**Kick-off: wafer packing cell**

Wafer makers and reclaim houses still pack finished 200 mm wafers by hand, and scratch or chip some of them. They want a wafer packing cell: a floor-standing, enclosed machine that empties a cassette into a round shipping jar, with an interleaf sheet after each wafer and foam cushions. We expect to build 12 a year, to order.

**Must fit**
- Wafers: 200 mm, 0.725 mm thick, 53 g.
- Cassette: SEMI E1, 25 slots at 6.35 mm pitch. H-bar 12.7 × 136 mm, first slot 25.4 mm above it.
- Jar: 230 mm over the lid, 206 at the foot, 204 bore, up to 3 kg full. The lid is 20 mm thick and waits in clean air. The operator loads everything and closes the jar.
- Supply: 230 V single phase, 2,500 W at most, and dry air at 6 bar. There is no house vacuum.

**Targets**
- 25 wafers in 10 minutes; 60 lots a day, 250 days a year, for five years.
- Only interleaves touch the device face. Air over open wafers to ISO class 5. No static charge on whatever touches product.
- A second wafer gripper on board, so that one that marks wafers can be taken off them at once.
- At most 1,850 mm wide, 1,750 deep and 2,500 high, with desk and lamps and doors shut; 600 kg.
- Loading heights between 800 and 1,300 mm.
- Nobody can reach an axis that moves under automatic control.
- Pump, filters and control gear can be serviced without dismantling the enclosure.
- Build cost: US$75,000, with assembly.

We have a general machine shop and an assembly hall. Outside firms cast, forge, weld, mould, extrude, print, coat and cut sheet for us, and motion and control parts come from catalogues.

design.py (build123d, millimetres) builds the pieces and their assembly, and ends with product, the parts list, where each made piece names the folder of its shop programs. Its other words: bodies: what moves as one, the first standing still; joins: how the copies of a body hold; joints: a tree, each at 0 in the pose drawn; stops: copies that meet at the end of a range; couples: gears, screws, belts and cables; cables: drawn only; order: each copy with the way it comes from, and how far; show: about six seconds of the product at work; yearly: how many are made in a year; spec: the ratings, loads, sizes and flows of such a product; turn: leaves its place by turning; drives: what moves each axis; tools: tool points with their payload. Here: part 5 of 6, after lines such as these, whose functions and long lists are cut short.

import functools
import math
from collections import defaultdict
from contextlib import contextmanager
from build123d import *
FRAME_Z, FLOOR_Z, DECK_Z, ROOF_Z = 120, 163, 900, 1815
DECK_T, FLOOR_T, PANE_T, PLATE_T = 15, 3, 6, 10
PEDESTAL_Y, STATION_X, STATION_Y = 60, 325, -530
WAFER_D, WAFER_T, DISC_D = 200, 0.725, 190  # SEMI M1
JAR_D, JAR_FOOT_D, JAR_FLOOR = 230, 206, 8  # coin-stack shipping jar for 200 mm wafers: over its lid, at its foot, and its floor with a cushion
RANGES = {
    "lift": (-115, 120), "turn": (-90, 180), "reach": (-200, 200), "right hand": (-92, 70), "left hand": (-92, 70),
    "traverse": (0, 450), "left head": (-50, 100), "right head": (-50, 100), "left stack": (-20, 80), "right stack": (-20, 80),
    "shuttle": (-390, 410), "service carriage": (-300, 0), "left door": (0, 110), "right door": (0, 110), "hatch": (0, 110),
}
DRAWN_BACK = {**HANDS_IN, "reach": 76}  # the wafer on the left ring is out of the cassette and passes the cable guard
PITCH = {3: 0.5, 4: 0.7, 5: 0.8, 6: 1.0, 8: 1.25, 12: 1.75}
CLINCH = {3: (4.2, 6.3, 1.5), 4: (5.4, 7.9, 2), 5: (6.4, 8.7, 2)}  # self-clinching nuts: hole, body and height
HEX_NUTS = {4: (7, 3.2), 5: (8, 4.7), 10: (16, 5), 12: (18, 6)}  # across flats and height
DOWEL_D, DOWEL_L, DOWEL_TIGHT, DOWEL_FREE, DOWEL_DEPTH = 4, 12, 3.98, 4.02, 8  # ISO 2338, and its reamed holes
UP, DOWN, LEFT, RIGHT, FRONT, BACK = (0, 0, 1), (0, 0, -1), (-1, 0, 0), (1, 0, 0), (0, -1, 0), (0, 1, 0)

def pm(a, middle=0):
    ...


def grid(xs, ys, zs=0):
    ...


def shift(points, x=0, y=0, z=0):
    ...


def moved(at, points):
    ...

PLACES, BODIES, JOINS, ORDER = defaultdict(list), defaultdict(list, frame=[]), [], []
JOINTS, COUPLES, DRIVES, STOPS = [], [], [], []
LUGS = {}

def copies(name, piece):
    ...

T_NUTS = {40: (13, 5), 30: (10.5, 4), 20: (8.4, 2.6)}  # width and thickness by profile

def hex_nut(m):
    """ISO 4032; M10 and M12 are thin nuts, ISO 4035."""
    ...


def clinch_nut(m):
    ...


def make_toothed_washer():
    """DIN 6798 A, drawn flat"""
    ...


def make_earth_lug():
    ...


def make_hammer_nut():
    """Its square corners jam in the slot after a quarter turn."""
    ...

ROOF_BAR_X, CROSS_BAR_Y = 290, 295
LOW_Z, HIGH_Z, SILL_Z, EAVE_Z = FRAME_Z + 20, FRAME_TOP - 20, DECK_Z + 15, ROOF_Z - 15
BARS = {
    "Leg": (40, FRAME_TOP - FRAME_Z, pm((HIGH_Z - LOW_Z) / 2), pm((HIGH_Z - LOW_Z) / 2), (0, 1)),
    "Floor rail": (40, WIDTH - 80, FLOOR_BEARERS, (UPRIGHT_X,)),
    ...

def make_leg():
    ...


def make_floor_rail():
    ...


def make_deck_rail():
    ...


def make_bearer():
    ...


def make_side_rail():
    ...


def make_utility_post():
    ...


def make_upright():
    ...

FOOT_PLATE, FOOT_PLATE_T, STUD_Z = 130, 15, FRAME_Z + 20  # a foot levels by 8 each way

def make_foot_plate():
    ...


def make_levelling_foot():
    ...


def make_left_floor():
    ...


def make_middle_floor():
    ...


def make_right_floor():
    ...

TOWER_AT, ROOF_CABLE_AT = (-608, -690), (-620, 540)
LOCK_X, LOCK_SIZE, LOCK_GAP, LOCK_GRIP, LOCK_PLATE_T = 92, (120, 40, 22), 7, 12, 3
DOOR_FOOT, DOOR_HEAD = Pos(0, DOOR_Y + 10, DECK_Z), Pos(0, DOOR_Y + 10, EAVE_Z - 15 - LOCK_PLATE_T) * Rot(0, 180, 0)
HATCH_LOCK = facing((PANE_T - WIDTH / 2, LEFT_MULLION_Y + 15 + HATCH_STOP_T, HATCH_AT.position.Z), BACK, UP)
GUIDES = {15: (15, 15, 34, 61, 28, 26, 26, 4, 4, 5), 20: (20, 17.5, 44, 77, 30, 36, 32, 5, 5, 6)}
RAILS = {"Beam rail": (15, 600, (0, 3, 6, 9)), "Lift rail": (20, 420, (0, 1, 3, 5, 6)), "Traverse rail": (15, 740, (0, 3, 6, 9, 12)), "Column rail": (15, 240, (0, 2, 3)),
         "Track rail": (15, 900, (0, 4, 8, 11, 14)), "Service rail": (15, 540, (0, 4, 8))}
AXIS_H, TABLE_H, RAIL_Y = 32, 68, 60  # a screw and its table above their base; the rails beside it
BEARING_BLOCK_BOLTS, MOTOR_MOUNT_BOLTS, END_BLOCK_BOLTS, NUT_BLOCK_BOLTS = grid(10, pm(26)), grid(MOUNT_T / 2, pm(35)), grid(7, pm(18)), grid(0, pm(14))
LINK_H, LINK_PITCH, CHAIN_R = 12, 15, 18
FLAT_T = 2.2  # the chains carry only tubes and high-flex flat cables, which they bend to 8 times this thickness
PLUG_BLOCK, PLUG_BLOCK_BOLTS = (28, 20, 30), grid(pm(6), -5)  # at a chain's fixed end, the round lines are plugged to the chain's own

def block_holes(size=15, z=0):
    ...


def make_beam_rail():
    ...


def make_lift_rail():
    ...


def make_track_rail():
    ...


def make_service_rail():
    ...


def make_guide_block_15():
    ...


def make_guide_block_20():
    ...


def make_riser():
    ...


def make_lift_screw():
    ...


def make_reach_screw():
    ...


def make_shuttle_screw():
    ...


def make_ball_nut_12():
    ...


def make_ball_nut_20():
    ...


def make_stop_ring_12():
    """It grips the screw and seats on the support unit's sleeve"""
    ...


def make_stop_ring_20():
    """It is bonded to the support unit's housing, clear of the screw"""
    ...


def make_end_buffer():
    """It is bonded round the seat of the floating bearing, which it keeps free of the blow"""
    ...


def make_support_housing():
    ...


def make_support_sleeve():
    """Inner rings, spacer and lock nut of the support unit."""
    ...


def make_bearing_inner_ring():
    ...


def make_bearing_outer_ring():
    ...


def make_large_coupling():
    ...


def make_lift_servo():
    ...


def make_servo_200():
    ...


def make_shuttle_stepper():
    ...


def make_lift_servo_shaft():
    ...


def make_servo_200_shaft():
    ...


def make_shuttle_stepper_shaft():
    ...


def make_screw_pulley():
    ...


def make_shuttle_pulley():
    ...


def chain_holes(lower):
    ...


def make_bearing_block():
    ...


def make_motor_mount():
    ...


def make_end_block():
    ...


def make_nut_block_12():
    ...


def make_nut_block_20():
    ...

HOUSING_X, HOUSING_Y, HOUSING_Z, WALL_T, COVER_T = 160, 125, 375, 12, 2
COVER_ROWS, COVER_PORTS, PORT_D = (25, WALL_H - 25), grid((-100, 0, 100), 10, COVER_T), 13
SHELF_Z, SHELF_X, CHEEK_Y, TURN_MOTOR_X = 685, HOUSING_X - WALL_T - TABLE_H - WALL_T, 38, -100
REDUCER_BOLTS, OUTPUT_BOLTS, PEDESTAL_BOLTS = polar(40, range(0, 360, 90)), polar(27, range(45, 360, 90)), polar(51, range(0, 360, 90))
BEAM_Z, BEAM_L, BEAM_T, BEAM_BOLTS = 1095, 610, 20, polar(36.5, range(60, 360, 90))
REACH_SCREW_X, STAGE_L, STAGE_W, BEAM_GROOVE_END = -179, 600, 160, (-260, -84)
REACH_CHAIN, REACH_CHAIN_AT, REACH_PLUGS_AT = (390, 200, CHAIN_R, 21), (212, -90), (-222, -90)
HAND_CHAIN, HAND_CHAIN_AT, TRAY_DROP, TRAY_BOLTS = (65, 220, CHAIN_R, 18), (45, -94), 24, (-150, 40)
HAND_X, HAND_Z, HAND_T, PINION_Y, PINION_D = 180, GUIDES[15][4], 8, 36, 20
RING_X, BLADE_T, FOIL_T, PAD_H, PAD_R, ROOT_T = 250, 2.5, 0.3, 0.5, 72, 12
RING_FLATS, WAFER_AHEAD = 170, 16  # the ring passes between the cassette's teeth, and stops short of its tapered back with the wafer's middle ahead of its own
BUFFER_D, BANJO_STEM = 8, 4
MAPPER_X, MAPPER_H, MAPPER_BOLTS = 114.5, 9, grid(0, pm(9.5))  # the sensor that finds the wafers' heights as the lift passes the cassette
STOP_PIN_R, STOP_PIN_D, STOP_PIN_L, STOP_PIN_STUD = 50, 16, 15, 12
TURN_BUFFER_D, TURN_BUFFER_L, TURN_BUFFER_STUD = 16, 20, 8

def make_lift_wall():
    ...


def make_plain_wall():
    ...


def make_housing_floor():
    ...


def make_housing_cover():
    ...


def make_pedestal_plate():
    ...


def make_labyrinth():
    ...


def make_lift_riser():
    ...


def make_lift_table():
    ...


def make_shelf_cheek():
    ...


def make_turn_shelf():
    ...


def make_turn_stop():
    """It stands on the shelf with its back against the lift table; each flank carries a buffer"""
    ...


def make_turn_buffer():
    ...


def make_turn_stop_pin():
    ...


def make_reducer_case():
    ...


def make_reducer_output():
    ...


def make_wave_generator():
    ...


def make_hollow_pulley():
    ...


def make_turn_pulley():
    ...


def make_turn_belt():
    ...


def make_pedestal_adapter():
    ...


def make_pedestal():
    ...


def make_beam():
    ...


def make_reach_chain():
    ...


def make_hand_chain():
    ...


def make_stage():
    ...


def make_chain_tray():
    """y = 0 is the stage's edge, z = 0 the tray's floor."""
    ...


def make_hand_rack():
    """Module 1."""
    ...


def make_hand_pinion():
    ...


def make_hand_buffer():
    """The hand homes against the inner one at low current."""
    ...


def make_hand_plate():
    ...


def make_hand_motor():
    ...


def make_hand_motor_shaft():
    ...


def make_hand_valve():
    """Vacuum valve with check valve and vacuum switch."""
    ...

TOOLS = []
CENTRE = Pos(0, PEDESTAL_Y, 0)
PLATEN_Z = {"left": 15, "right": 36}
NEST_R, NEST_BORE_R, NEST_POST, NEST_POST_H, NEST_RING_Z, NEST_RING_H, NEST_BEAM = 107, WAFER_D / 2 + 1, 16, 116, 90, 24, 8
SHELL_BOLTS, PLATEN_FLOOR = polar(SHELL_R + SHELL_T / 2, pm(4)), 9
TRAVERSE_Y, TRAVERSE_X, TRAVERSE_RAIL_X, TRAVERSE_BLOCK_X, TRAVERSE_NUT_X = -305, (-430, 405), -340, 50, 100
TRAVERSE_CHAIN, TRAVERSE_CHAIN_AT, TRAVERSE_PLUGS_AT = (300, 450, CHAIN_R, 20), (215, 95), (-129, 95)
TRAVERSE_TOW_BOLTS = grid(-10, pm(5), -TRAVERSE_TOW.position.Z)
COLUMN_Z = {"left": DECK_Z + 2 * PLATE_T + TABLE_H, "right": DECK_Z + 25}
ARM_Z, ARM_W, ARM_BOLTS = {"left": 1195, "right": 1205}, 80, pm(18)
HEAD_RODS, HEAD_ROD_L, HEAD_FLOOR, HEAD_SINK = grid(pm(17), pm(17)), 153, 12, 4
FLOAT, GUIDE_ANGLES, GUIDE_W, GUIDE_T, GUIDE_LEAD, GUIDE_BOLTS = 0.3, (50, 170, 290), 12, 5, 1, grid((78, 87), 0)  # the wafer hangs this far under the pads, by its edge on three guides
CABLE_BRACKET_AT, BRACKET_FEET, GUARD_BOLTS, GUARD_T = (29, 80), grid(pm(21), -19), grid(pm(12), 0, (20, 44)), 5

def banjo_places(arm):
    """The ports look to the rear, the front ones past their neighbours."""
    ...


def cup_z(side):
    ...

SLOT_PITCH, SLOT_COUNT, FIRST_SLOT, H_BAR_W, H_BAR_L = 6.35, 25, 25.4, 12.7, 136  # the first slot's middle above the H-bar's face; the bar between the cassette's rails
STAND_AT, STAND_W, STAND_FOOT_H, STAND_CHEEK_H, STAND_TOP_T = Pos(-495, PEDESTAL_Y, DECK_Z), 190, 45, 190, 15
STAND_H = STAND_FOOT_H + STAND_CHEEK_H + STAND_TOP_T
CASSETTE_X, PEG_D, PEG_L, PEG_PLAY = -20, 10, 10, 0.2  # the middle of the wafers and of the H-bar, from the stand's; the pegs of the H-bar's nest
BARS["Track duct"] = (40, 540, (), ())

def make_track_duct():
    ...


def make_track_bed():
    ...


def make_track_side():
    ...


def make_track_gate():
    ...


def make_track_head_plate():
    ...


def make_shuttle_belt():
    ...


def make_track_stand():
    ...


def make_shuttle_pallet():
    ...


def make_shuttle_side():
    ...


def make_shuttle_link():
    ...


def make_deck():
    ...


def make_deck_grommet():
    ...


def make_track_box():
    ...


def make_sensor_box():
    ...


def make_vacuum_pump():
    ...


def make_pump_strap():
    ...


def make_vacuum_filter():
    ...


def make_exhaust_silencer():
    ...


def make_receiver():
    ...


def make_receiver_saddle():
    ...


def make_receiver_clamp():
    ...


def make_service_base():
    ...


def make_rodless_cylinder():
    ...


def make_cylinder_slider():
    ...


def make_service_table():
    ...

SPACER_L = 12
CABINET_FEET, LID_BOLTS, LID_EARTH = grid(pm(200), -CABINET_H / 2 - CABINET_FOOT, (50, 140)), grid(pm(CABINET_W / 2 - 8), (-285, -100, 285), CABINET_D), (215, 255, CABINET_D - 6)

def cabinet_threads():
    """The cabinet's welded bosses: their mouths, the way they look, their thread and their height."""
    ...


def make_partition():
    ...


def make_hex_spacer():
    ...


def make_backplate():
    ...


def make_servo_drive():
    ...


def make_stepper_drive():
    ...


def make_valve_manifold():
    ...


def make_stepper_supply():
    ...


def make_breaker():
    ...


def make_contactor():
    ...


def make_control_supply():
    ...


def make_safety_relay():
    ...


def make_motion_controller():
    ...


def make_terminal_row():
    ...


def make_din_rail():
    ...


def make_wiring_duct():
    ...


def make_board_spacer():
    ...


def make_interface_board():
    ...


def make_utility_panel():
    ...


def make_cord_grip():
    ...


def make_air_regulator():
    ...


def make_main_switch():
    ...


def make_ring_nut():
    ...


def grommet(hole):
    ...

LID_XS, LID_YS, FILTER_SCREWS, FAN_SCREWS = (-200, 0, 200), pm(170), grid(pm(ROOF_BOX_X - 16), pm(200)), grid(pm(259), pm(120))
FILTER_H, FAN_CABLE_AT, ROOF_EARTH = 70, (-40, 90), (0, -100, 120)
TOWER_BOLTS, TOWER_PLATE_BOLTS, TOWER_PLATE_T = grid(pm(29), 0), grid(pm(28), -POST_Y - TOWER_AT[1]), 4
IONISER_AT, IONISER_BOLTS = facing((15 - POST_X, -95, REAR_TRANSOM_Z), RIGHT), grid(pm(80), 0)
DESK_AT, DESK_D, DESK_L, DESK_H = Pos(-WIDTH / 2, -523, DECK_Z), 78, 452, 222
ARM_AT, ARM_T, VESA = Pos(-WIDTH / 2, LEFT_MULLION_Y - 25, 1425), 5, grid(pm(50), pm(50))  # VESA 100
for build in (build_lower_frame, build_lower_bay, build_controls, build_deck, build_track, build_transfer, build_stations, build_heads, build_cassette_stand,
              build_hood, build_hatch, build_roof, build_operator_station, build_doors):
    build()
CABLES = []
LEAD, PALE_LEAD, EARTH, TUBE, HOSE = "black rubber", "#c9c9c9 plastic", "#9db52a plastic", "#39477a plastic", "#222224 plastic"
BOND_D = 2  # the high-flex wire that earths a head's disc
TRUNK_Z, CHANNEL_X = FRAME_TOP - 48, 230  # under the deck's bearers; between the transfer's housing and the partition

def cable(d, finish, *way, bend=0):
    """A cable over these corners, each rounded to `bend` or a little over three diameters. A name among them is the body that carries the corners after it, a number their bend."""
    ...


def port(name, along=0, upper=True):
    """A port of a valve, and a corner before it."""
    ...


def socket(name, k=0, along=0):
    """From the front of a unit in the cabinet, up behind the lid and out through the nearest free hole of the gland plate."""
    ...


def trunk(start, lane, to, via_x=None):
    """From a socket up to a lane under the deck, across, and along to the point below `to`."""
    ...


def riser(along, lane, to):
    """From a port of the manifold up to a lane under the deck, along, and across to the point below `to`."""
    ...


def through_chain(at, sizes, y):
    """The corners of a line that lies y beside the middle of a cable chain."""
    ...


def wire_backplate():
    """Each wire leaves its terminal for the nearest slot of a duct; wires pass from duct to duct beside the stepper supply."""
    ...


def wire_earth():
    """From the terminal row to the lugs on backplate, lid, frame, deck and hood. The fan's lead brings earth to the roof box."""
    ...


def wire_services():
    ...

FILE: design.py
def wire_transfer():
    """The lines enter the housing at its floor, and rise in a loose turn that opens as the lift goes up."""
    back, front, (left, middle, right), port_z = PEDESTAL_Y + HOUSING_Y, PEDESTAL_Y - HOUSING_Y, (p[0] for p in COVER_PORTS), HOUSING_Z + COVER_PORTS[0][1]
    tied_z, socket_z = SHELF_Z - 120, SHELF_Z + 65

    def in_at_the_back(k, x):
        return [*trunk(socket("Servo drive", k), k, (x, back + 50)), (x, back + 50, port_z), (x, back - 50, port_z)]

    cable(7, LEAD, *in_at_the_back(5, right), (right, PEDESTAL_Y + 50, 405), (right, PEDESTAL_Y + 30, 405))
    cable(7, LEAD, *in_at_the_back(4, left), (-130, -30, 395), (-130, -30, 480), "lift", (-110, 145, 530), (-100, 145, socket_z), (-100, 90, socket_z), bend=40)
    beam, stage = CENTRE * Pos(0, 0, BEAM_Z), CENTRE * Pos(0, 0, BEAM_Z + TABLE_H + PLATE_T)

    def up_the_pedestal(x, y, beside):
        return ["lift", (x, PEDESTAL_Y + y, tied_z - 50), 0, (x, PEDESTAL_Y + y, SHELF_Z), "turn",
                *moved(beam, [(x, y, -5), (-40, beside - 13, -5), (BEAM_GROOVE_END[0] + 2, BEAM_GROOVE_END[1] + beside, -5)])]

    cable(7, LEAD, *in_at_the_back(3, middle), 40, (50, 30, 400), (-85, 20, 420), (-85, 110, 490), *up_the_pedestal(0, 4.8, 8), *moved(beam, [(-262, -78, 45), (-305, -70, 45), (-305, -30, 45)]))
    lines = (("left hand", LEAD, (-6, 0)), ("left hand", TUBE, (-3, -5.5)), ("right hand", LEAD, (3, -5.5)), ("right hand", TUBE, (6, 0)))
    for k, (name, finish, (x, y)) in enumerate(lines):
        side, lane = stage * Rot(0, 0, 180 * (name == "right hand")), 4.1 * (k - 1.5)
        top = (-80 + 14 * k, front - 45)
        feed = trunk(socket("Hand terminals", along=10 * k - 10), 7 + k, top, CHANNEL_X - 5 * k) if finish == LEAD else riser(-10 + 5 * k, 7 + k, top)
        hand_lane, px, pz = (2.2, -2.2)[k % 2], right + 4 * (k % 2) - 2, port_z + 4 * (k // 2) - 2
        cable(4, finish, *feed, (-75 + 14 * k, front - 45, 600), (-20 + 10 * k, front - 45, 490 + 6 * k), (px, front - 45, 470 + 6 * k), (px, front - 45, pz), (px, front + 25, pz),
              40, (-110, front + 25, 395 + 5 * k), (-110, PEDESTAL_Y + y, 450 + 5 * k), *up_the_pedestal(x, y, lane - 3.5),
              *moved(beam, grid((-260, REACH_PLUGS_AT[0] - PLUG_BLOCK[0] / 2), lane - 90, 24)))
        crossing = [(-29 + hand_lane, lane - 90, -34), (-29 + hand_lane, -68, -34), (-29 + hand_lane, -45, -16), (-29 + hand_lane, 45, -16), (-29 + hand_lane, 68, -34), (-29 + hand_lane, 94 - hand_lane, -34)]
        end = [(-205, -94, 92), (-180, -80, 92), (-180, -53.5, 92)] if finish == LEAD else [(-215, -96, 60), (-135, -70, 60), (-135, -26, 60)]
        cable(FLAT_T if finish == LEAD else 4, finish, "turn", *through_chain(beam * Pos(*REACH_CHAIN_AT, 0), REACH_CHAIN, lane), "reach",
              *(moved(stage, crossing) if name == "right hand" else []), *moved(side, [(-118, hand_lane - 94, -34), (-118, hand_lane - 94, -6), (-95, hand_lane - 94, -6)]),
              *through_chain(side * Pos(*HAND_CHAIN_AT, -TRAY_DROP), HAND_CHAIN, hand_lane), name, *moved(side, [(end[0][0], hand_lane - 94, LINK_H / 2 + 2 * CHAIN_R - TRAY_DROP), *end]))
        if finish == TUBE:
            cable(4, PALE_LEAD, name, *moved(side, [(-149, 0, 60), (-175, 0, 60), (-235, 0, 56), (-268, 0, 56)]))
        else:
            cable(2.5, LEAD, name, *moved(side, [(-162.5, -36, 92), (-108, -25, 92), (-108, -25, 78)]))
            cable(2.5, LEAD, name, *moved(side, [(-197.5, -36, 92), (-260, -36, 92), (-HAND_X - MAPPER_X, -35, 57), (-HAND_X - MAPPER_X, -13, 57)]))


def down_to_the_disc(side, x):
    """A head's earth wire goes round the edge of the arm and down a rear rod to the disc's lug."""
    arm, (rod_x, rod_y, _) = Pos(x, STATION_Y, ARM_Z[side]), HEAD_RODS[-1]
    lug = moved(LUGS[side + " head"], [(32, 0, 52), (32, 0, 2.5), (18, 0, 2.5)])
    return [0, *moved(arm, [(ARM_W / 2 + 3, 70, 25), (ARM_W / 2 + 3, 50, -8), (rod_x + 4, rod_y + 5, -20), (rod_x + 4, rod_y + 5, 50 - HEAD_ROD_L)]), *lug]

def wire_stations():
    cable(7, LEAD, *trunk(socket("Servo drive", 2), 1, (-470, -250)), (-470, -250, 942), (-405, -240, 942), (-405, -275, 942))
    base = Pos(0, TRAVERSE_Y, DECK_Z + PLATE_T)
    guard = Pos(CABLE_BRACKET_AT[0] - STATION_X, TRAVERSE_Y + CABLE_BRACKET_AT[1], COLUMN_Z["left"])
    starts = (socket("Servo drive", 1), socket("Motion controller", along=-60), socket("Terminal row", along=6), None)
    for k, (d, finish) in enumerate(((6, LEAD), (4, LEAD), (4, EARTH), (4, TUBE))):
        x, y, z = moved(base * Pos(*TRAVERSE_PLUGS_AT, 0), [(6 * k - 9, PLUG_BLOCK[1] / 2, 20)])[0]
        cable(d, finish, *(trunk(starts[k], 2 + k, (x, -172), -200 - 8 * k) if starts[k] else riser(20, 11, (x, -172))), (x, -172, z), (x, y, z))

    def along_the_traverse(lane, x):
        return [*through_chain(base * Pos(*TRAVERSE_CHAIN_AT, 0), TRAVERSE_CHAIN, lane), "traverse", (x, lane - 210, 952), (x, lane - 210, 1005)]

    def over_the_guard(k, x):
        return [(x, -216, 1080), (x, -216, 1310), (-283 - 5 * k, -280, 1345 - 6 * k), "left head", (-280 - 6 * k, -375, 1300)]

    for k, lane in enumerate((6.5, 4)):  # the servo's phases and brake, and its encoder
        cable(FLAT_T, LEAD, *along_the_traverse(lane, -333 + 3 * k), (-333 + 3 * k, -214, 1300), (-330 + 10 * k, -270, 1420), (-330 + 10 * k, -315, 1420), bend=20)
    cable(FLAT_T, LEAD, *along_the_traverse(1.3, -345), (-345, -233, 1020), *moved(guard, [(-24, -8, 33)]))  # the valve's lead is joined at the terminal block
    cable(4, LEAD, "traverse", *moved(guard, [(-24, -8, 46), (-52, -8, 46), (-52, 9, 70)]), *over_the_guard(1, -326), (-276, -400, 1219), (-309, -400, 1219), bend=14)
    cable(4, TUBE, *along_the_traverse(-2.3, -296), *over_the_guard(2, -296), (-282, -400, 1213), (-309, -400, 1213), bend=30)
    cable(BOND_D, PALE_LEAD, *along_the_traverse(-6.3, -290), *over_the_guard(0, -290), *down_to_the_disc("left", -STATION_X), bend=30)
    cable(6, LEAD, *trunk(socket("Servo drive", 0), 6, (465, -250), CHANNEL_X + 20), (465, -250, 1360), (447, -285, 1360), (447, -315, 1360))
    outlet, y = port("Fine filter", 6)[0], -262
    feeds = (trunk(socket("Motion controller", along=60), 9, (471, y), CHANNEL_X + 12), [outlet, (196, *outlet[1:]), (196, outlet[1], TRUNK_Z - 36), (464, y, TRUNK_Z - 36)],
             trunk(socket("Terminal row", along=18), 8, (458, y), CHANNEL_X + 28))
    for k, (d, finish) in enumerate(((4, LEAD), (6, TUBE), (BOND_D, PALE_LEAD))):
        end = [(345, -450, 1345 - 10 * k), (320 + 8 * k, -425, 1290), (320 + 8 * k, -425, 1241)] if k < 2 else [(350, -450, 1328), (336, -430, 1280), *down_to_the_disc("right", STATION_X)]
        cable(d, finish, *feeds[k], (feeds[k][-1][0], y, 930), (482 + 6 * k, -270, 1000), (482 + 6 * k, -368, 1220), "right head", (440, -395, 1315 - 10 * k), *end, bend=40)
    for side, x in (("left", -STATION_X), ("right", STATION_X)):
        arm = Pos(x, STATION_Y, ARM_Z[side])
        for k, at in enumerate(banjo_places(arm)):
            across = (-12, -4, 12, 4)[k]
            cable(4, (TUBE, LEAD)[k % 2], side + " head", *moved(arm, [(across, 135, 36), (across, 135, 72 - 8 * (k % 2)), (2 * across, 80, 72 - 8 * (k % 2))]), *moved(at, [(-34, 0, 5), (-14, 0, 5)]), bend=22)
    cable(6, LEAD, *trunk(socket("Stepper drive", 0), 11, (-325, -340)), (-325, -396, TRUNK_Z - 33))
    cable(6, LEAD, *trunk(socket("Stepper drive", 1), 4, (CHANNEL_X + 45, -400)), (CHANNEL_X + 45, -400, 660), (325, -400, 660), (325, -456, 660))
    cable(8, LEAD, *trunk(socket("Stepper drive", 2), 3, (470, -330), CHANNEL_X + 55), (470, -697, TRUNK_Z - 9), (470, -697, 945), (510, -675, 945))
    for k, at in enumerate(PLACES["Beam sensor"]):
        back, (x, y, z) = moved(at, [(-7, 0, 6), (-22 - 3 * (k % 2), 0, 6)])
        lane = -696 - 3 * (k % 3)
        if k < 2:  # the cushions' sensors go between the stations' plates, and straight to the controller
            gap, front, down = -160 - 3 * k, -688 + 3 * k, -236 - 4 * k
            tail = [(gap, y, 913), (gap, front, 913), (down, front, 913), *trunk(socket("Motion controller", along=-50 + 8 * k), 1 + k, (down, front))[::-1]]
        elif k < 6:  # the jar's, to the box by the track
            foot, side = x if k < 4 else 186 + 4 * k, 486 + 3 * k
            front = y if k == 3 else lane + 14
            tail = [*[(foot, y, 913)] * (k > 3), *[(foot, front, 913)] * (k != 3), (side, front, 913), (side, 70 + 12 * k, 913), (599, 70 + 12 * k, 913)]
        else:  # the cassette's, to the box at the rear
            tail = [(x, 545, 913), (273, 545, 913)]
        cable(2.5, LEAD, back, (x, y, z), (x, y, 913), *tail)
    for k, at in enumerate(PLACES["Barrel sensor"]):
        back, (x, y, z) = moved(at, [(0, 0, 8), (0, 0, 20)])
        lane, down = -703 - 3 * k, -233 - 14 * k
        cable(2.5, LEAD, back, (x, y, z), (x, y, 913), (x, lane, 913), (down, lane, 913), *trunk(socket("Motion controller", along=-30 + 8 * k), 3 + k, (down, lane))[::-1])
    for k, tail in enumerate(([(565, 215, 925), (632, 215, 925), (632, 185, 925)], [(555, 215, 915), (555, 545, 915), (333, 545, 915)])):
        way = trunk(socket("Motion controller", along=10 + 10 * k), 10, (CHANNEL_X + 30, 215))
        cable(5, LEAD, *way, (300, 215, 865), (*tail[0][:2], 865), *tail)


def wire_hood():
    def down_the_post(start, k):
        y = 688 + 9 * k
        return [*trunk(start, 6 + k, (-650, y)), (-650, y, 1700)]

    cable(8, LEAD, *down_the_post(socket("Breaker", along=-10), 1), (*ROOF_CABLE_AT, 1745), (*ROOF_CABLE_AT, 1840), (-570, 410, 1812), (-425, 10, 1812), (-340, FAN_CABLE_AT[0], ROOF_Z + FAN_CABLE_AT[1]),
          (-155, FAN_CABLE_AT[0], ROOF_Z + FAN_CABLE_AT[1]))
    light_z = EAVE_Z - 26
    cable(5, LEAD, *down_the_post(socket("Branch breaker", along=5), 2), (-650, 706, light_z), (-ROOF_BAR_X, 706, light_z), (-ROOF_BAR_X, 660, light_z))
    cable(5, LEAD, (8 - ROOF_BAR_X, 640, light_z), (ROOF_BAR_X - 8, 640, light_z))
    cable(5, LEAD, (8 - ROOF_BAR_X, -CROSS_BAR_Y, light_z), (-245, -CROSS_BAR_Y, light_z))
    cable(6, LEAD, *down_the_post(socket("Motion controller", along=-80), 0), (-662, 640, 1778), (-662, -600, 1778), (*TOWER_AT, 1735), (*TOWER_AT, ROOF_Z + TOWER_PLATE_T))
    cable(5, LEAD, *trunk(socket("Branch breaker", along=-5), 9, (-650, -295)), (-650, -295, 960), (-660, -260, 1040), (-660, -260, 1576), *moved(IONISER_AT, grid((-160, -129), 26, 40)))
    outlet, lane = port("Fine filter", 6, False)[0], TRUNK_Z - 42
    cable(4, PALE_LEAD, outlet, (188, *outlet[1:]), (188, outlet[1], lane), (-656, -290, lane), (-656, -290, 960), (-665, -255, 1040), (-665, -255, 1616),
          *moved(IONISER_AT, grid((-160, -129), 66, 40)))  # the ioniser's air follows its lead
    ends = grid((-LOCK_X - LOCK_SIZE[0] / 2, *pm(LOCK_X - LOCK_SIZE[0] / 2)), 38, 17)  # the doors' locks are wired in pairs, behind their stop
    foot, head = moved(DOOR_FOOT, ends), [(-x, y, z) for x, y, z in moved(DOOR_HEAD, ends)]
    cable(4, LEAD, *trunk(socket("Safety relay", along=-5), 5.5, (-228, foot[0][1])), (-228, *foot[0][1:]), foot[0])
    cable(4, LEAD, *trunk(socket("Safety relay", along=18), 4.5, (-658, 701)), (-658, 701, 1700), (-666, 640, head[0][2]), (-666, *head[0][1:]), head[0])
    for _, left, right in (foot, head):
        cable(4, LEAD, left, right)
    cable(4, LEAD, *trunk(socket("Safety relay", along=-10), 6, (-643, -305)), (-643, -305, 960), *moved(HATCH_LOCK, grid((-220, -LOCK_SIZE[0] / 2), 38, 17)))
    cable(5, LEAD, *trunk(socket("Safety relay", along=5), 10, (-722, -430), -600), (-722, -430, 922), (-722, -353, 922), (-715, -353, 1060), (-738, -353, 1060))
    cable(4, LEAD, (-738, -693, 1060), (-715, -693, 1060), (-715, -693, 915), (-715, -345, 915), (-715, -345, 1055), (-738, -350, 1055))
    for k, (plug, start) in enumerate((((-753, -779, 988), socket("Branch breaker", along=-15)), ((-725, -764, 950), socket("Motion controller", along=-70)))):
        cable(6, LEAD, *trunk(start, 3 + k, (-575 - 10 * k, -690)), (-720, -690, 790 + 20 * k), (*plug[:2], 860), plug, bend=45)
        cable(5, LEAD, *moved(DESK_AT, [(-44 + 10 * k, -DESK_L / 2, 140), (-44 + 10 * k, -130, 140)]))
    cable(3.5, LEAD, (-830, -716, 945), (-815, -790, 950), (-795, -770, 745), (-700, -690, 725), (-700, -560, 800), (-722, -436, 800), (-722, -436, 880), (-722, -436, 940), bend=90)
    cable(3.5, LEAD, (-872, -298, 940), (-872, -265, 940), (-743, -265, 1040), (-743, -270, 1079), (-743, -433, 1079))
    for k in range(2):
        cable(5, LEAD, (-850, -520 + 30 * k, 1282), (-858, -520 + 30 * k, 1235 + 10 * k), (-737, -255 + 8 * k, 1190), (-737, -255 + 8 * k, 1077 + 5.5 * k), (-737, -310, 1077 + 5.5 * k), (-737, -433, 1074 + 3 * k), bend=40)


for wire in (wire_backplate, wire_earth, wire_services, wire_transfer, wire_stations, wire_hood):
    wire()

# ================================================================ pieces
ALU, PROFILE, SHEET_ALU, STEEL, STAINLESS, ACETAL = "aluminium 6061-T6", "aluminium 6063-T6", "aluminium 5052-H32", "steel DC01", "stainless steel 304", "acetal (POM)"
SILVER, GREY, BLACK, CREAM, WHITE, GREEN = "aluminium", "#8b8b8d paint", "#2b2b2d paint", "#cdc6ac paint", "#dddcd6 paint", "#3f9e35 plastic"
MADE = [
    (PROFILE, SILVER, [*BARS]),
    ("acrylic", "clear", [name for name in PLACES if name.endswith(" pane")] + ["Track gate", "Coupling guard"]),
    ("PETG", "clear", ["Yoke guard"]),
    ("acrylic", "#e9eaf2 plastic", ["Track side"]),
    (ALU, SILVER, ["Foot plate", "Deck", "Pedestal plate", "Lift riser", "Lift table", "Shelf cheek", "Turn shelf", "Pedestal adapter", "Beam", "Stage", "Riser", "Hand plate", "Ring blade", "Blade root",
                   "Bearing block", "Motor mount", "End block", "Nut block 12", "Nut block 20", "Left station plate", "Middle station plate", "Right station plate", "Stack pillar", "Motor pillar",
                   "Left stack plate", "Right stack plate", "Stack motor plate", "Stack yoke", "Platen", "Nest ring", "Sensor post", "Shell band", "Traverse table", "Right column base", "Column",
                   "Column foot", "Column cap", "Motor stool", "Head carriage", "Left upright", "Right upright", "Head arm", "Wafer disc", "Stand foot", "Track bed", "Track head plate",
                   "Track stand", "Shuttle side", "Shuttle link", "Tower plate", "Service table", "Cable tube", "Arm cleat", "Interleaf disc", "Door stop", "Hatch stop"]),
    (ALU, "black anodised aluminium", ["Jar platen"]),
    (ALU, GREY, ["Lift wall", "Plain wall", "Housing floor", "Nest post", "Receiver saddle", "Receiver clamp", "Service base"]),
    (ALU, BLACK, ["Jar base", "Jar shell", "Traverse base"]),
    (SHEET_ALU, SILVER, ["Left floor", "Middle floor", "Right floor", "Chain tray", "Cable bracket", "Keyboard shelf", "Lock plate"]),
    (SHEET_ALU, GREY, ["Housing cover", "Housing strip"]),
    (SHEET_ALU, BLACK, ["Cable guard"]),
    (STEEL, CREAM, ["Partition", "Operator box", "Operator cover"]),
    (STEEL, WHITE, ["Roof box left", "Roof box right", "Roof box front", "Roof box back", "Roof box lid", "Filter ledge", "Screen arm"]),
    (STEEL, "#6f6d62 paint", ["Utility panel"]),
    ("galvanised steel DX51D", "zinc steel", ["Backplate", "Valve plate"]),
    (STAINLESS, "stainless steel", ["Pedestal", "Blade foil", "Left stack rod", "Right stack rod", "Head rod", "Pump strap"]),
    (ACETAL, GREEN, ["Interleaf head", "Wafer head", "Edge guide", "Stand cheek", "Stand top", "Cushion floor", "Lid cradle"]),  # the green stock is static-dissipative acetal, 10^9 to 10^11 ohms
    (ACETAL, "black plastic", ["Labyrinth", "Belt cover"]),
    ("FR4", "green", ["Interface board"]),
    (ALU, SILVER, ["Turn stop", "Guide flag", "Shuttle pallet"]),  # flags and pallet stay bare, to earth the cushions' floor and the lid's cradle
]


def female(points, way, d, depth, pitch=None):
    return [{"male": False, "d": d, "pitch": pitch or PITCH[d], "from": p, "to": q} for p, q in zip(points, shift(points, *(-depth * w for w in way)))]


def male(d, z0, z1, pitch=None):
    return [{"male": True, "d": d, "pitch": pitch or PITCH[d], "from": (0, 0, z0), "to": (0, 0, z1)}]


def unit(what, material, *parts):
    """The parts (name, finish, grams, threads) of something that is bought."""
    return {name: {"bought": what, "material": material, "finish": finish, **({"grams": grams} if grams else {}), **({"threads": threads[0]} if threads else {})} for name, finish, grams, *threads in parts}


def motor_unit(name, what, grams):
    return unit(what, "steel", (name, BLACK, grams), (name + " shaft", "steel", None))


DARK, PALE = "black plastic", "#c4c5c6 plastic"
LOCK_THREAD = male(10, -18, -8, 1)
BOUGHT = {
    **{name: {"bought": {"Cap": "ISO4762 ", "Button": "ISO7380 ", "Flat": "ISO10642 "}[name.split()[0]] + name.split()[2], "finish": "stainless steel"} for name in PLACES if " screw M" in name},
    **{name: {"bought": f"earthing T-slot nut {name.split()[3]} for {name.split()[1]} mm profile", "material": "steel", "finish": "zinc steel",
              "threads": female([(0, 0, 0)], UP, int(name[-1]), T_NUTS[int(name.split()[1])][1])} for name in PLACES if name.startswith("Slot ")},
    **unit("hammer nut M5 for 40 mm profile", "steel", ("Hammer nut", "zinc steel", None, female([(0, 0, 0)], UP, 5, 3.5))),
    **{f"Hex nut M{m}": {"bought": f"{'ISO4035' if m >= 10 else 'ISO4032'} M{m}", "finish": "stainless steel"} for m in HEX_NUTS},
    **{f"Clinch nut M{m}": {"bought": f"CLINCH M{m}", "finish": "zinc steel"} for m in CLINCH},
    **unit("tinned ring terminal M5 for 4 mm2", "copper", ("Earth lug", "zinc steel", 2)),
    **unit("toothed lock washer DIN 6798 A 5.3", "steel", ("Toothed washer", "zinc steel", None)),
    "Dowel pin": {"bought": f"ISO2338 {DOWEL_D}x{DOWEL_L}", "finish": "stainless steel"},
    **unit("vented button screw M5 x 16", "stainless steel", ("Vented screw", "stainless steel", None, male(5, 0, -16))),
    **unit("tapered locating pin 10 mm on an M5 stud", "stainless steel", ("Cassette peg", "stainless steel", None, male(5, 0, -10))),
    **unit("mushroom knob 22 mm, M4", "aluminium", ("Hatch knob", SILVER, 14, female([(0, 0, 0)], DOWN, 4, 12))),
    **unit("cable gland with cord grip for an 11 mm cord, M22 mount", "PA6", ("Cord grip", DARK, 15, male(22, 0, -14, 1))),
    **unit("cable tie on a stand-off mount", "PA6", ("Cable cleat", PALE, 4)),
    **unit("rubber sleeve grommet for a 38 mm hole", "rubber", ("Deck grommet", "black rubber", 6)),
    **unit("coded tongue for the guard lock", "stainless steel", ("Lock tongue", "stainless steel", 35)),
    **unit("urethane buffer 8 x 14 on an M4 steel stud", "TPU", ("Hand buffer", DARK, 2, male(4, 0, -8))),
    **{f"Grommet {hole}": {"bought": f"rubber grommet for a {hole} mm hole", "material": "rubber", "finish": "black rubber"} for hole in (PORT_D, 16, 20)},
    **unit("bulkhead exhaust silencer, M22 mount", "plastic", ("Exhaust silencer", DARK, 30, male(22, 0, -30, 1))),
    **unit("levelling foot M12 x 120, 62 mm pad", "stainless steel", ("Levelling foot", "stainless steel", 420, male(12, 40, STUD_Z))),
    **unit("die-cast angle bracket 30 x 30", "aluminium", ("Deck bracket", SILVER, 22)),
    **unit("profile hinge with 110 degree stop", "zinc", ("Hinge frame leaf", SILVER, 35), ("Hinge door leaf", SILVER, 30)),
    **unit("bow handle 120 mm", "PA6-GF30", ("Door handle", DARK, 40, female(grid(pm(60), 0), DOWN, 4, 12))),
    **unit("coded guard lock 24 V 2 W, bistable bolt, 2000 N, with latch, door and bolt monitoring and manual release", "plastic", ("Guard lock", PALE, 150)),
    **unit("linear guide HGH15CA", "steel", *[(name, BLACK if name in ("Service rail", "Beam rail") else "steel", round(1.45 * length)) for name, (size, length, _) in RAILS.items() if size == 15],
           ("Guide block 15", "steel", 180, female(block_holes(15, GUIDES[15][4]), UP, 4, GUIDES[15][9]))),
    **unit("linear guide HGH20CA", "steel", ("Lift rail", "steel", 930), ("Guide block 20", "steel", 300, female(block_holes(20, GUIDES[20][4]), UP, 5, GUIDES[20][9]))),
    **unit("ball screw 20 x 10", "steel", ("Lift screw", "steel", 730, LOCK_THREAD), ("Ball nut 20", "steel", 380)),
    **unit("ball screw 12 mm, lead 10 (5 in the heads)", "steel", ("Ball nut 12", "steel", 130),
           *[(name + " screw", "steel", grams, LOCK_THREAD) for name, grams in (("Reach", 430), ("Traverse", 470), ("Shuttle", 780), ("Head", 250))]),
    **unit("lead screw Tr12 x 2 with bronze nut", "steel", ("Lead screw", "steel", 140, LOCK_THREAD), ("Lead nut", "brass", 35)),
    **unit("urethane stop ring 22 x 9 for a 12 mm shaft, 90 Shore A", "TPU", ("Stop ring 12", DARK, 3)),
    **unit("urethane stop ring 30 x 22 x 11, 90 Shore A", "TPU", ("Stop ring 20", DARK, 4)),
    **unit("urethane stop ring 17 x 5 for a 12 mm shaft, 90 Shore A", "TPU", ("Stack stop ring", DARK, 1)),
    **unit("urethane buffer washer 34 x 24 x 6, 80 Shore A", "TPU", ("End buffer", DARK, 3)),
    **unit("urethane buffer 16 x 20 on an M4 steel stud, 90 Shore A", "TPU", ("Turn buffer", DARK, 6, male(4, 0, -TURN_BUFFER_STUD))),
    **unit("hardened stop pin 16 x 15 on an M8 stud, hex socket", "steel", ("Turn stop pin", "zinc steel", 28, male(8, 0, -STOP_PIN_STUD))),
    **unit("ball screw support unit FK10, paired angular-contact bearings with lock nut", "steel", ("Support housing", "blackened steel", 190), ("Support sleeve", "steel", 45, female([(0, 0, -18)], DOWN, 10, 8, 1))),
    "Bearing outer ring": {"bought": "BEARING 608"}, "Bearing inner ring": {"bought": "BEARING 608"},
    **unit("bellows coupling 30 x 35 with clamp hubs, 8 to 14", "aluminium", ("Large coupling", SILVER, 48)),
    **unit("bellows coupling 25 x 30 with clamp hubs, 8 to 8", "aluminium", ("Small coupling", SILVER, 30)),
    **motor_unit("Lift servo", "AC servo motor 400 W 200 V 1.27 N m with 24 V brake and absolute encoder", 1450),
    **motor_unit("Servo 200", "AC servo motor 200 W 200 V 0.64 N m with absolute encoder", 750),
    **motor_unit("Head servo", "AC servo motor 100 W 200 V 0.32 N m with 24 V brake and absolute encoder", 600),
    **motor_unit("Stack stepper", "closed-loop stepper motor NEMA 23 48 V 2 A 0.6 N m with multi-turn absolute encoder", 600),
    **motor_unit("Shuttle stepper", "closed-loop stepper motor NEMA 34 48 V 5 A 3 N m with multi-turn absolute encoder", 2000),
    **unit("closed-loop stepper gear motor NEMA 14 48 V 1 A 0.15 N m, 5:1, with built-in CAN drive and I/O", "steel", ("Hand motor", "#4a4a4c paint", 230), ("Hand motor shaft", "steel", 20)),
    **unit("rack and pinion set, module 1, 20 teeth, clamp hub", "steel", ("Hand rack", "blackened steel", 270), ("Hand pinion", "steel", 35)),
    **unit("hollow-shaft strain wave reducer size 20, 50:1, with crossed-roller bearing and seals", "steel", ("Reducer case", "steel", 640),
           ("Reducer output", "steel", 520, female(shift(OUTPUT_BOLTS, z=44), UP, 5, 12)), ("Wave generator", "steel", 220)),
    **{name: {"bought": f"timing pulley HTD 3M, {what}, clamp hub", "material": "aluminium", "finish": SILVER} for name, what in
       (("Screw pulley", "32 teeth, bore 8"), ("Stack pulley", "32 teeth, bore 8, long"), ("Shuttle pulley", "32 teeth, bore 14"), ("Turn pulley", "48 teeth, bore 14"), ("Hollow pulley", "48 teeth, bore 30"))},
    **{name: {"bought": f"timing belt HTD 3M-10, {length} long", "material": "rubber", "finish": "black rubber"} for name, length in (("Turn belt", 345), ("Stack belt", 216), ("Shuttle belt", 270))},
    **{name: {"bought": f"cable chain {sizes[3]} wide, R{sizes[2]}, runs {sizes[0]} and {sizes[1]}", "material": "PA6", "finish": DARK, "threads": female(chain_holes(sizes[0]), DOWN, 3, 4)}
       for name, sizes in (("Reach chain", REACH_CHAIN), ("Hand chain", HAND_CHAIN), ("Traverse chain", TRAVERSE_CHAIN))},
    **unit("moving end bracket for the 21 mm cable chain", "PA6", ("Reach chain end", DARK, None)),
    **unit("moving end bracket for the 18 mm cable chain", "PA6", ("Hand chain end", DARK, None)),
    **unit("moving end bracket for the 20 mm cable chain", "PA6", ("Traverse chain end", DARK, None, female(TRAVERSE_TOW_BOLTS, UP, 3, 10))),
    **unit("vacuum valve 24 V 1 W with check valve and vacuum switch, flat", "plastic", ("Hand valve", PALE, 90)),
    **unit("vacuum valve 24 V 1 W with check valve and vacuum switch, four ports", "plastic", ("Head valve", PALE, 80)),
    **unit("bistable air valve 24 V 1 W with flow switch, four ports", "plastic", ("Air valve", PALE, 80)),
    **unit("non-contact Bernoulli (cyclone) pad 20 mm on a hollow M5 stem, 1.5 N at 1.5 bar", "aluminium", ("Bernoulli pad", SILVER, 7, male(5, 0, 4))),
    **unit("plug block with four hybrid sockets, round leads and tubes to flat chain cables", "plastic", ("Plug block", DARK, 25)),
    **unit("conductive PEEK wafer pad 13 mm", "PEEK", ("Vacuum pad", "#6b6b6b plastic", 0.2)),
    **unit("banjo push-in fitting M5 x 4 mm", "brass", ("Banjo fitting", "chrome", 7, male(5, 0, -BANJO_STEM))),
    **unit("mark-free conductive bellows vacuum cup 20 mm on a hollow M5 stem", "rubber NBR", ("Vacuum cup", "black rubber", 4, male(5, 0, 4))),
    **unit("flanged polymer bush 10 x 12 x 10", "plastic", ("Rod bush", "#d9cf9a plastic", 1)),
    **unit("photoelectric sensor 24 V on an M5 stud", "stainless steel", ("Beam sensor", "chrome", 12, male(5, 0, -8))),
    **unit("laser mapping sensor 24 V, range 300 mm, flat, for two M3 screws", "plastic", ("Mapping sensor", PALE, 6)),
    **unit("through-beam sensor 24 V, M5 barrel", "stainless steel", ("Barrel sensor", "chrome", 4, male(5, 0, -14))),
    **unit("connector block for the head valve's lead", "plastic", ("Terminal block", DARK, 30)),
    **unit("sensor junction box 24 V, 8 ports", "plastic", ("Track box", "#6f757c plastic", 300)),
    **unit("sensor junction box 24 V, 4 ports", "plastic", ("Sensor box", "#6f757c plastic", 130)),
    **unit("dry vacuum pump in a sound hood, 230 V 400 W with thermal cut-out, -85 kPa", "steel", ("Vacuum pump", "#14352d paint", 30000)),
    **unit("vacuum filter and regulator unit", "steel", ("Vacuum filter", "#2f7d1c paint", 2500)),
    **unit("vacuum receiver 10 litres", "steel", ("Receiver", "#a9a7b0 paint", 6000)),
    **unit("rodless air cylinder 32 x 300", "aluminium", ("Rodless cylinder", BLACK, 3200), ("Cylinder slider", SILVER, 300, female(shift(NUT_BLOCK_BOLTS, z=TABLE_H), UP, 5, 13))),
    **unit("servo drive 230 V 400 W with safe torque off and built-in braking resistor", "plastic", ("Servo drive", DARK, 850)),
    **unit("closed-loop EtherCAT stepper drive 48 V 6 A with safe torque off", "plastic", ("Stepper drive", DARK, 280)),
    **unit("valve manifold 24 V 4 W with pressure switch", "aluminium", ("Valve manifold", "#55575a paint", 900)),
    **unit("two-channel safety exhaust valve 24 V 3 W with soft start and silencer", "aluminium", ("Dump valve", "#55575a paint", 400)),
    **unit("sheet-steel enclosure 600 x 500 x 200 with gland plate, cut-outs to order", "steel",
           ("Cabinet", "#46484b paint", 12000, [thread for points, way, m, high in cabinet_threads() for thread in female(points, way, m, high)])),
    **unit("screw lid with gasket and earth boss for the 600 x 500 enclosure", "steel", ("Cabinet lid", "#46484b paint", 4700, female([LID_EARTH], DOWN, 5, 7))),
    **unit("filter fan 120 mm 24 V 4 W", "plastic", ("Cabinet fan", DARK, 260)),
    **unit("power supply 230 V to 48 V 12 A", "aluminium", ("Stepper supply", SILVER, 1500)),
    **unit("four fuse terminals 48 V: 4 A, 4 A, 6.3 A and 4 A", "plastic", ("Fuse block", PALE, 90)),
    **unit("terminals for two CAN drives, each with a 2 A fuse for 48 V, and 24 V, return, screen and CAN", "plastic", ("Hand terminals", PALE, 130)),
    **unit("EtherCAT to CANopen master gateway 24 V 2 W", "plastic", ("CAN gateway", PALE, 130)),
    **unit("electronic circuit breaker 24 V, eight channels of 0.5 to 6 A", "plastic", ("Branch breaker", PALE, 250)),
    **unit("air filter 0.01 micron with a 6 bar outlet and a regulated 2 bar twin outlet", "aluminium", ("Fine filter", "#55575a paint", 300)),
    **unit("circuit breaker 230 V 16 A, two poles, with earth leakage trip", "plastic", ("Breaker", PALE, 220)),
    **unit("contactor 230 V 18 A with mirror contact, coil 24 V 3 W", "plastic", ("Contactor", PALE, 350)),
    **unit("power supply 230 V to 24 V 10 A", "plastic", ("Control supply", PALE, 1000)),
    **unit("dual-channel safety relay 24 V 3 W with instant and 0.3 s delayed contacts, timed guard-lock release and enabling input", "plastic", ("Safety relay", "#e3c414 plastic", 340)),
    **unit("motion PLC with EtherCAT and I/O, 24 V 20 W", "plastic", ("Motion controller", DARK, 900)),
    **unit("row of rail terminals with earth blocks", "plastic", ("Terminal row", PALE, 170)),
    **unit("DIN rail 35 x 7.5", "steel", ("DIN rail", "zinc steel", 155)),
    **unit("DIN rail 35 x 7.5, 220 long", "steel", ("Terminal rail", "zinc steel", 77)),
    **unit("slotted wiring duct 34 x 40", "PVC", ("Wiring duct", PALE, 110)),
    **unit("hex spacer M5 x 12", "steel", ("Hex spacer", "zinc steel", 6, female([(0, 0, 0)], DOWN, 5, SPACER_L))),
    **unit("hex spacer M3 x 10 with stud", "brass", ("Board spacer", "brass", 2, male(3, -10, -15) + female([(0, 0, 0)], UP, 3, 7))),
    **unit("panel air regulator with 10 mm inlet, M22 mount", "aluminium", ("Air regulator", "#85858a paint", 120, male(22, 0, -30, 1))),
    **unit("main switch 230 V 20 A, M22 mount", "plastic", ("Main switch", PALE, 110, male(22, 0, -30, 1))),
    **unit("spring-return key switch, two contacts, M22 mount", "plastic", ("Key switch", DARK, 70, male(22, 0, -20, 1))),
    **unit("emergency stop button, two opening contacts, M22 mount", "plastic", ("Stop button", "#c0281e plastic", 60, male(22, 0, -20, 1))),
    **unit("ring nut M22 x 1", "brass", ("Ring nut", "chrome", 10, female([(0, 0, 0)], UP, 22, 5, 1))),
    **unit("HEPA filter 540 x 546 x 70", "aluminium", ("Air filter", "#f0f0f0 paint", 3800, female(FILTER_SCREWS, DOWN, 4, 12) + female(shift(FAN_SCREWS, z=FILTER_H), UP, 4, 12))),
    **unit("EC fan on a plenum plate, 230 V 90 W with thermal cut-out", "aluminium", ("Fan", SILVER, 4500)),
    **unit("LED bar 1200 mm 24 V 14 W", "plastic", ("Long light", "white plastic", 300)),
    **unit("LED bar 490 mm 24 V 6 W", "plastic", ("Short light", "white plastic", 130)),
    **unit("LED signal tower 24 V 4 W", "aluminium", ("Signal tower", SILVER, 550)),
    **unit("ioniser 24 V 8 W", "plastic", ("Ioniser", "#e4e3de plastic", 900)),
    **unit("fanless PC 24 V 30 W", "aluminium", ("Panel PC", BLACK, 1400)),
    **unit("service socket panel with its plugs", "plastic", ("Socket panel", DARK, 50), ("Socket plugs", PALE, 110)),
    **unit("USB keyboard", "plastic", ("Keyboard", "#2c3038 plastic", 450)),
    **unit("USB mouse", "plastic", ("Mouse", "#555761 plastic", 90)),
    **unit("touch screen 19 inch 24 V 25 W, VESA 100", "aluminium", ("Screen case", "#bdbbb6 paint", 3000, female(VESA, DOWN, 4, 10)), ("Screen bezel", DARK, 120), ("Screen glass", "#e8e8e6 plastic", 380)),
}
PIECES = {name: {"folder": name.lower().replace(" ", "_"), "material": material, "finish": finish} for material, finish, names in MADE for name in names}
PIECES.update(BOUGHT)

SWING = math.degrees(math.atan2(PEDESTAL_Y - STATION_Y, STATION_X))  # turns the left ring toward the left head
HAND_OUT = RANGES["left hand"][1]
UNDER_A_HEAD = {"left hand": HAND_OUT, "reach": HAND_X + RING_X + WAFER_AHEAD + HAND_OUT - math.hypot(PEDESTAL_Y - STATION_Y, STATION_X)}
RING_Z, RING_T = BEAM_Z + TABLE_H + PLATE_T + HAND_Z + HAND_T, FOIL_T + BLADE_T + PAD_H
LOW_WAFER_Z = DECK_Z + STAND_H + FIRST_SLOT - WAFER_T / 2  # its underside
TOP_WAFER_Z = LOW_WAFER_Z + (SLOT_COUNT - 1) * SLOT_PITCH
MAP_FROM = LOW_WAFER_Z - SLOT_PITCH - (RING_Z + FOIL_T + BLADE_T + ROOT_T + MAPPER_H / 2)  # the mapping beam lies one pitch under the lowest wafer
BETWEEN_WAFERS = TOP_WAFER_Z - (SLOT_PITCH - WAFER_T + RING_T) / 2 - RING_Z
HAND_IN_THE_SLOT = 10
AT_THE_BACK = STAND_AT.position.X + CASSETTE_X + HAND_X + HAND_IN_THE_SLOT + RING_X + WAFER_AHEAD  # the reach
CARRY, JAR_UP = -110, 19
HANDOVER = {side: RING_Z + CARRY + RING_T + WAFER_T + gap - cup_z(side) for side, gap in (("left", 0), ("right", FLOAT + GUIDE_LEAD))}
IN_THE_JAR = DECK_Z + PLATEN_Z["right"] - RANGES["right stack"][0] + JAR_UP + PLATEN_FLOOR + JAR_FLOOR + WAFER_T + FLOAT + GUIDE_LEAD - cup_z("right")
product = {
    "name": "Wafer packing cell",
    "yearly": 12,
    "pieces": PIECES,
    "bodies": dict(BODIES),
    "joins": JOINS,
    "joints": JOINTS,
    "couples": COUPLES,
    "stops": STOPS,
    "drives": DRIVES,
    "tools": TOOLS,
    # Rails: 230 V 16 A from the cord through the main switch and the breaker; 24 V 10 A from the control supply; 48 V 12 A from the stepper supply.
    # 230 V behind two contactors in series: six servo drives (right head, left head, traverse, reach, turn, lift), the stepper supply and the pump. Before them: the roof fan and the control supply.
    # Each servo drive has a 40 W braking resistor of its own, which takes what the sinking lift feeds back.
    # One hybrid cable takes each motor's phases, encoder and brake to its drive; the left head's goes on from the plug block as two flat cables.
    # 48 V goes through the fuse block only: 4 A to each stack's drive, 6.3 A to the shuttle's, and 4 A over two delayed contacts of the safety relay to the hand terminals, with 2 A for each hand.
    # A hand's lead has five cores of 0.25 mm2 (48 V, 24 V, return, CAN high and low) in a screen. The hand terminals join them, and the CAN gateway on the controller's EtherCAT is their master.
    # A hand's valve, vacuum switch and mapping sensor hang on the I/O of its motor, whose 24 V stays on in a stop.
    # 24 V goes through the branch breaker only: controller 4 A (with tower, valves and sensors on its short-proof I/O), safety relay 3 A (with locks, coils and brakes), PC and screen 3 A, lights 2 A,
    # and 1 A each for the hands, the gateway, the ioniser and the cabinet fan. The beam sensors, vacuum and flow switches and junction boxes end at the controller's inputs.
    # The brakes of the lift and both heads, 0.4 A each, are switched by the interface board, whose only supply comes through two instant contacts of the safety relay.
    # Three stop buttons, a request to enter and the five guard locks open that relay. At once the brakes close, the dump valve exhausts, and all drives stop and hold their axes.
    # 0.3 s later its delayed contacts drop the torque of the servo and stepper drives, the hands' 48 V and both contactors. Only 1 s after that does it draw the locks' bolts.
    # It resets only with all five bolts shot and the contactors' mirror contacts closed. The check valves keep the vacuum, and the bistable air valve the pads' air.
    # Earth: the cord's core goes with the switch's lead to the terminal row, and from there to lugs on backplate, cabinet lid, frame, deck, hood and both heads' discs; pump, fan and servos have a core of their own.
    # Vacuum: pump and receiver, filter, manifold, a valve on each hand and on the left head, pads and cups.
    # Air: regulator, fine filter, and from there 2 bar to the right head's valve and Bernoulli pads and to the ioniser, and 6 bar to the dump valve (open only while the key switch is held), manifold and service cylinder.
    "cables": CABLES,
    "order": ORDER,
    "show": [
        # The left head takes an interleaf, the shuttle goes to the front for the lid, and the left hand maps all 25 slots on its way up to the top wafer
        {"move": {**DRAWN_BACK, "left head": DECK_Z + PLATE_T + NEST_RING_Z + NEST_BEAM - cup_z("left"), "left stack": 15, "right head": 98, "shuttle": -200}, "seconds": 0.9},
        {"move": {"lift": MAP_FROM, "shuttle": -300}, "seconds": 0.5},
        {"move": {"lift": BETWEEN_WAFERS, "left head": 98, "right stack": JAR_UP, "shuttle": -380}, "seconds": 1.2},
        {"move": {"reach": AT_THE_BACK + 4, "left hand": HAND_IN_THE_SLOT}, "seconds": 0.8},
        {"move": {"lift": BETWEEN_WAFERS + 1.8}, "seconds": 0.1},
        # With the vacuum still off, the ring slides the wafer to the back of its slot, whose taper centres it; then it grips and draws back
        {"move": {"reach": AT_THE_BACK}, "seconds": 0.2},
        {"move": {**DRAWN_BACK, "shuttle": -180}, "seconds": 0.8},
        # The right head lifts the wafer off the ring on its cushion of air and lays it in the jar, while the ring fetches the interleaf
        {"move": {"turn": 180 - SWING, "lift": CARRY, "shuttle": 100}, "seconds": 1.4},
        {"move": {**UNDER_A_HEAD, "shuttle": 400}, "seconds": 1.1},
        {"move": {"right head": HANDOVER["right"]}, "seconds": 0.15},
        {"move": {"right head": 98}, "seconds": 0.15},
        {"move": {"turn": SWING}, "seconds": 0.5},
        {"move": {"left head": HANDOVER["left"], "right head": IN_THE_JAR}, "seconds": 0.7},
        {"move": {"left head": 98, "right head": 98}, "seconds": 0.7},
        # The interleaf follows the wafer, and the left head goes for a cushion
        {"move": {"turn": 180 - SWING}, "seconds": 0.5},
        {"move": {"right head": HANDOVER["right"]}, "seconds": 0.15},
        {"move": {"right head": 98}, "seconds": 0.15},
        {"move": {**DRAWN_BACK, "shuttle": 100}, "seconds": 1.1},
        {"move": {"turn": 0, "lift": 0, "right head": IN_THE_JAR + 0.2, "shuttle": 0}, "seconds": 1},
        {"move": {"traverse": STATION_X, "right head": 0, "right stack": JAR_UP - 1}, "seconds": 0.7},
        {"move": {"left head": -5}, "seconds": 0.6},
    ],
    "spec": {"grams": 500000, "volts": 230, "watts": 2500, "mates": [["Screen arm-1", "VESA 100"]],
             "flows": [{"of": "air", "bar": bar, "in": moved(PLACES[grip][0], [(0, 0, z)])[0], "out": moved(PLACES["Banjo fitting"][k], [(-12, 0, 5)])[0], "bore": bore}
                       for grip, z, k, bar, bore in (("Vacuum pad", 0, 0, 0.8, 1.5), ("Vacuum cup", -5, 5, 0.8, 2), ("Bernoulli pad", -5, 9, 2, 2))]},
}

if __name__ == "__main__":
    assembly = Compound(children=[
        *copies("Floor rail", make_floor_rail()),  # Floor rail
        *copies("Bearer", make_bearer()),  # Bearer
        *copies("Upright", make_upright()),  # Upright
        *copies("Deck rail", make_deck_rail()),  # Deck rail
        *copies("Leg", make_leg()),  # Leg
        *copies("Side rail", make_side_rail()),  # Side rail
        *copies("Utility post", make_utility_post()),  # Utility post

        *copies("Foot plate", make_foot_plate()),  # Foot plate
        *copies("Levelling foot", make_levelling_foot()),  # Levelling foot
        *copies("Hex nut M12", hex_nut(12)),  # Hex nut M12
        *copies("Left floor", make_left_floor()),  # Left floor
        *copies("Clinch nut M5", clinch_nut(5)),  # Clinch nut M5
        *copies("Middle floor", make_middle_floor()),  # Middle floor
        *copies("Right floor", make_right_floor()),  # Right floor
        *copies("Service base", make_service_base()),  # Service base
        *copies("Service rail", make_service_rail()),  # Service rail
        *copies("Guide block 15", make_guide_block_15()),  # Guide block 15
        *copies("Rodless cylinder", make_rodless_cylinder()),  # Rodless cylinder
        *copies("Cylinder slider", make_cylinder_slider()),  # Cylinder slider
        *copies("Riser", make_riser()),  # Riser
        *copies("Service table", make_service_table()),  # Service table
        *copies("Receiver saddle", make_receiver_saddle()),  # Receiver saddle
        *copies("Receiver", make_receiver()),  # Receiver
        *copies("Receiver clamp", make_receiver_clamp()),  # Receiver clamp
        *copies("Exhaust silencer", make_exhaust_silencer()),  # Exhaust silencer
        *copies("Ring nut", make_ring_nut()),  # Ring nut
        *copies("Vacuum filter", make_vacuum_filter()),  # Vacuum filter
        *copies("Vacuum pump", make_vacuum_pump()),  # Vacuum pump
        *copies("Pump strap", make_pump_strap()),  # Pump strap
        *copies("Backplate", make_backplate()),  # Backplate
        *copies("Clinch nut M3", clinch_nut(3)),  # Clinch nut M3
        *copies("Clinch nut M4", clinch_nut(4)),  # Clinch nut M4
        *copies("Earth lug", make_earth_lug()),  # Earth lug
        *copies("Toothed washer", make_toothed_washer()),  # Toothed washer
        *copies("Servo drive", make_servo_drive()),  # Servo drive
        *copies("Stepper drive", make_stepper_drive()),  # Stepper drive
        *copies("Valve manifold", make_valve_manifold()),  # Valve manifold
        *copies("Stepper supply", make_stepper_supply()),  # Stepper supply
        *copies("DIN rail", make_din_rail()),  # DIN rail
        *copies("Breaker", make_breaker()),  # Breaker
        *copies("Contactor", make_contactor()),  # Contactor
        *copies("Control supply", make_control_supply()),  # Control supply
        *copies("Safety relay", make_safety_relay()),  # Safety relay
        *copies("Motion controller", make_motion_controller()),  # Motion controller
        *copies("Terminal row", make_terminal_row()),  # Terminal row
        *copies("Wiring duct", make_wiring_duct()),  # Wiring duct
        *copies("Board spacer", make_board_spacer()),  # Board spacer
        *copies("Interface board", make_interface_board()),  # Interface board
        *copies("Hex spacer", make_hex_spacer()),  # Hex spacer
        *copies("Partition", make_partition()),  # Partition
        *copies("Cord grip", make_cord_grip()),  # Cord grip
        *copies("Hammer nut", make_hammer_nut()),  # Hammer nut
        *copies("Utility panel", make_utility_panel()),  # Utility panel
        *copies("Air regulator", make_air_regulator()),  # Air regulator
        *copies("Main switch", make_main_switch()),  # Main switch
        *copies("Deck", make_deck()),  # Deck
        *copies("Deck grommet", make_deck_grommet()),  # Deck grommet
        *copies("Track box", make_track_box()),  # Track box
        *copies("Sensor box", make_sensor_box()),  # Sensor box
        *copies("Track bed", make_track_bed()),  # Track bed
        *copies("Track rail", make_track_rail()),  # Track rail
        *copies("Track side", make_track_side()),  # Track side
        *copies("Shuttle screw", make_shuttle_screw()),  # Shuttle screw
        *copies("Ball nut 12", make_ball_nut_12()),  # Ball nut 12
        *copies("Nut block 12", make_nut_block_12()),  # Nut block 12
        *copies("Stop ring 12", make_stop_ring_12()),  # Stop ring 12
        *copies("End block", make_end_block()),  # End block
        *copies("End buffer", make_end_buffer()),  # End buffer
        *copies("Bearing outer ring", make_bearing_outer_ring()),  # Bearing outer ring
        *copies("Bearing inner ring", make_bearing_inner_ring()),  # Bearing inner ring
        *copies("Bearing block", make_bearing_block()),  # Bearing block
        *copies("Support housing", make_support_housing()),  # Support housing
        *copies("Support sleeve", make_support_sleeve()),  # Support sleeve
        *copies("Shuttle pallet", make_shuttle_pallet()),  # Shuttle pallet
        *copies("Shuttle link", make_shuttle_link()),  # Shuttle link
        *copies("Shuttle side", make_shuttle_side()),  # Shuttle side
        *copies("Screw pulley", make_screw_pulley()),  # Screw pulley
        *copies("Shuttle belt", make_shuttle_belt()),  # Shuttle belt
        *copies("Track head plate", make_track_head_plate()),  # Track head plate
        *copies("Shuttle stepper", make_shuttle_stepper()),  # Shuttle stepper
        *copies("Shuttle stepper shaft", make_shuttle_stepper_shaft()),  # Shuttle stepper shaft
        *copies("Hex nut M5", hex_nut(5)),  # Hex nut M5
        *copies("Shuttle pulley", make_shuttle_pulley()),  # Shuttle pulley
        *copies("Track gate", make_track_gate()),  # Track gate
        *copies("Track duct", make_track_duct()),  # Track duct
        *copies("Track stand", make_track_stand()),  # Track stand
        *copies("Lift wall", make_lift_wall()),  # Lift wall
        *copies("Lift rail", make_lift_rail()),  # Lift rail
        *copies("Guide block 20", make_guide_block_20()),  # Guide block 20
        *copies("Lift screw", make_lift_screw()),  # Lift screw
        *copies("Ball nut 20", make_ball_nut_20()),  # Ball nut 20
        *copies("Nut block 20", make_nut_block_20()),  # Nut block 20
        *copies("Stop ring 20", make_stop_ring_20()),  # Stop ring 20
        *copies("Large coupling", make_large_coupling()),  # Large coupling
        *copies("Motor mount", make_motor_mount()),  # Motor mount
        *copies("Lift servo", make_lift_servo()),  # Lift servo
        *copies("Lift servo shaft", make_lift_servo_shaft()),  # Lift servo shaft
        *copies("Lift riser", make_lift_riser()),  # Lift riser
        *copies("Lift table", make_lift_table()),  # Lift table
        *copies("Shelf cheek", make_shelf_cheek()),  # Shelf cheek
        *copies("Turn shelf", make_turn_shelf()),  # Turn shelf
        *copies("Turn stop", make_turn_stop()),  # Turn stop
        *copies("Turn buffer", make_turn_buffer()),  # Turn buffer
        *copies("Turn stop pin", make_turn_stop_pin()),  # Turn stop pin
        *copies("Reducer case", make_reducer_case()),  # Reducer case
        *copies("Reducer output", make_reducer_output()),  # Reducer output
        *copies("Wave generator", make_wave_generator()),  # Wave generator
        *copies("Servo 200", make_servo_200()),  # Servo 200
        *copies("Servo 200 shaft", make_servo_200_shaft()),  # Servo 200 shaft
        *copies("Hex nut M4", hex_nut(4)),  # Hex nut M4
        *copies("Hollow pulley", make_hollow_pulley()),  # Hollow pulley
        *copies("Turn belt", make_turn_belt()),  # Turn belt
        *copies("Turn pulley", make_turn_pulley()),  # Turn pulley
        *copies("Pedestal adapter", make_pedestal_adapter()),  # Pedestal adapter
        *copies("Pedestal", make_pedestal()),  # Pedestal
        *copies("Housing floor", make_housing_floor()),  # Housing floor
        *copies("Plain wall", make_plain_wall()),  # Plain wall
        *copies("Pedestal plate", make_pedestal_plate()),  # Pedestal plate
        *copies("Labyrinth", make_labyrinth()),  # Labyrinth
        *copies("Housing cover", make_housing_cover()),  # Housing cover
        *copies("Grommet 13", grommet(13)),  # Grommet 13
        *copies("Beam", make_beam()),  # Beam
        *copies("Reach chain", make_reach_chain()),  # Reach chain
        *copies("Beam rail", make_beam_rail()),  # Beam rail
        *copies("Reach screw", make_reach_screw()),  # Reach screw
        *copies("Stage", make_stage()),  # Stage
        *copies("Hand rack", make_hand_rack()),  # Hand rack
        *copies("Hand buffer", make_hand_buffer()),  # Hand buffer
        *copies("Chain tray", make_chain_tray()),  # Chain tray
        *copies("Hand chain", make_hand_chain()),  # Hand chain
        *copies("Hand plate", make_hand_plate()),  # Hand plate
        *copies("Hand motor", make_hand_motor()),  # Hand motor
        *copies("Hand motor shaft", make_hand_motor_shaft()),  # Hand motor shaft
        *copies("Hand pinion", make_hand_pinion()),  # Hand pinion
        *copies("Hand valve", make_hand_valve()),  # Hand valve
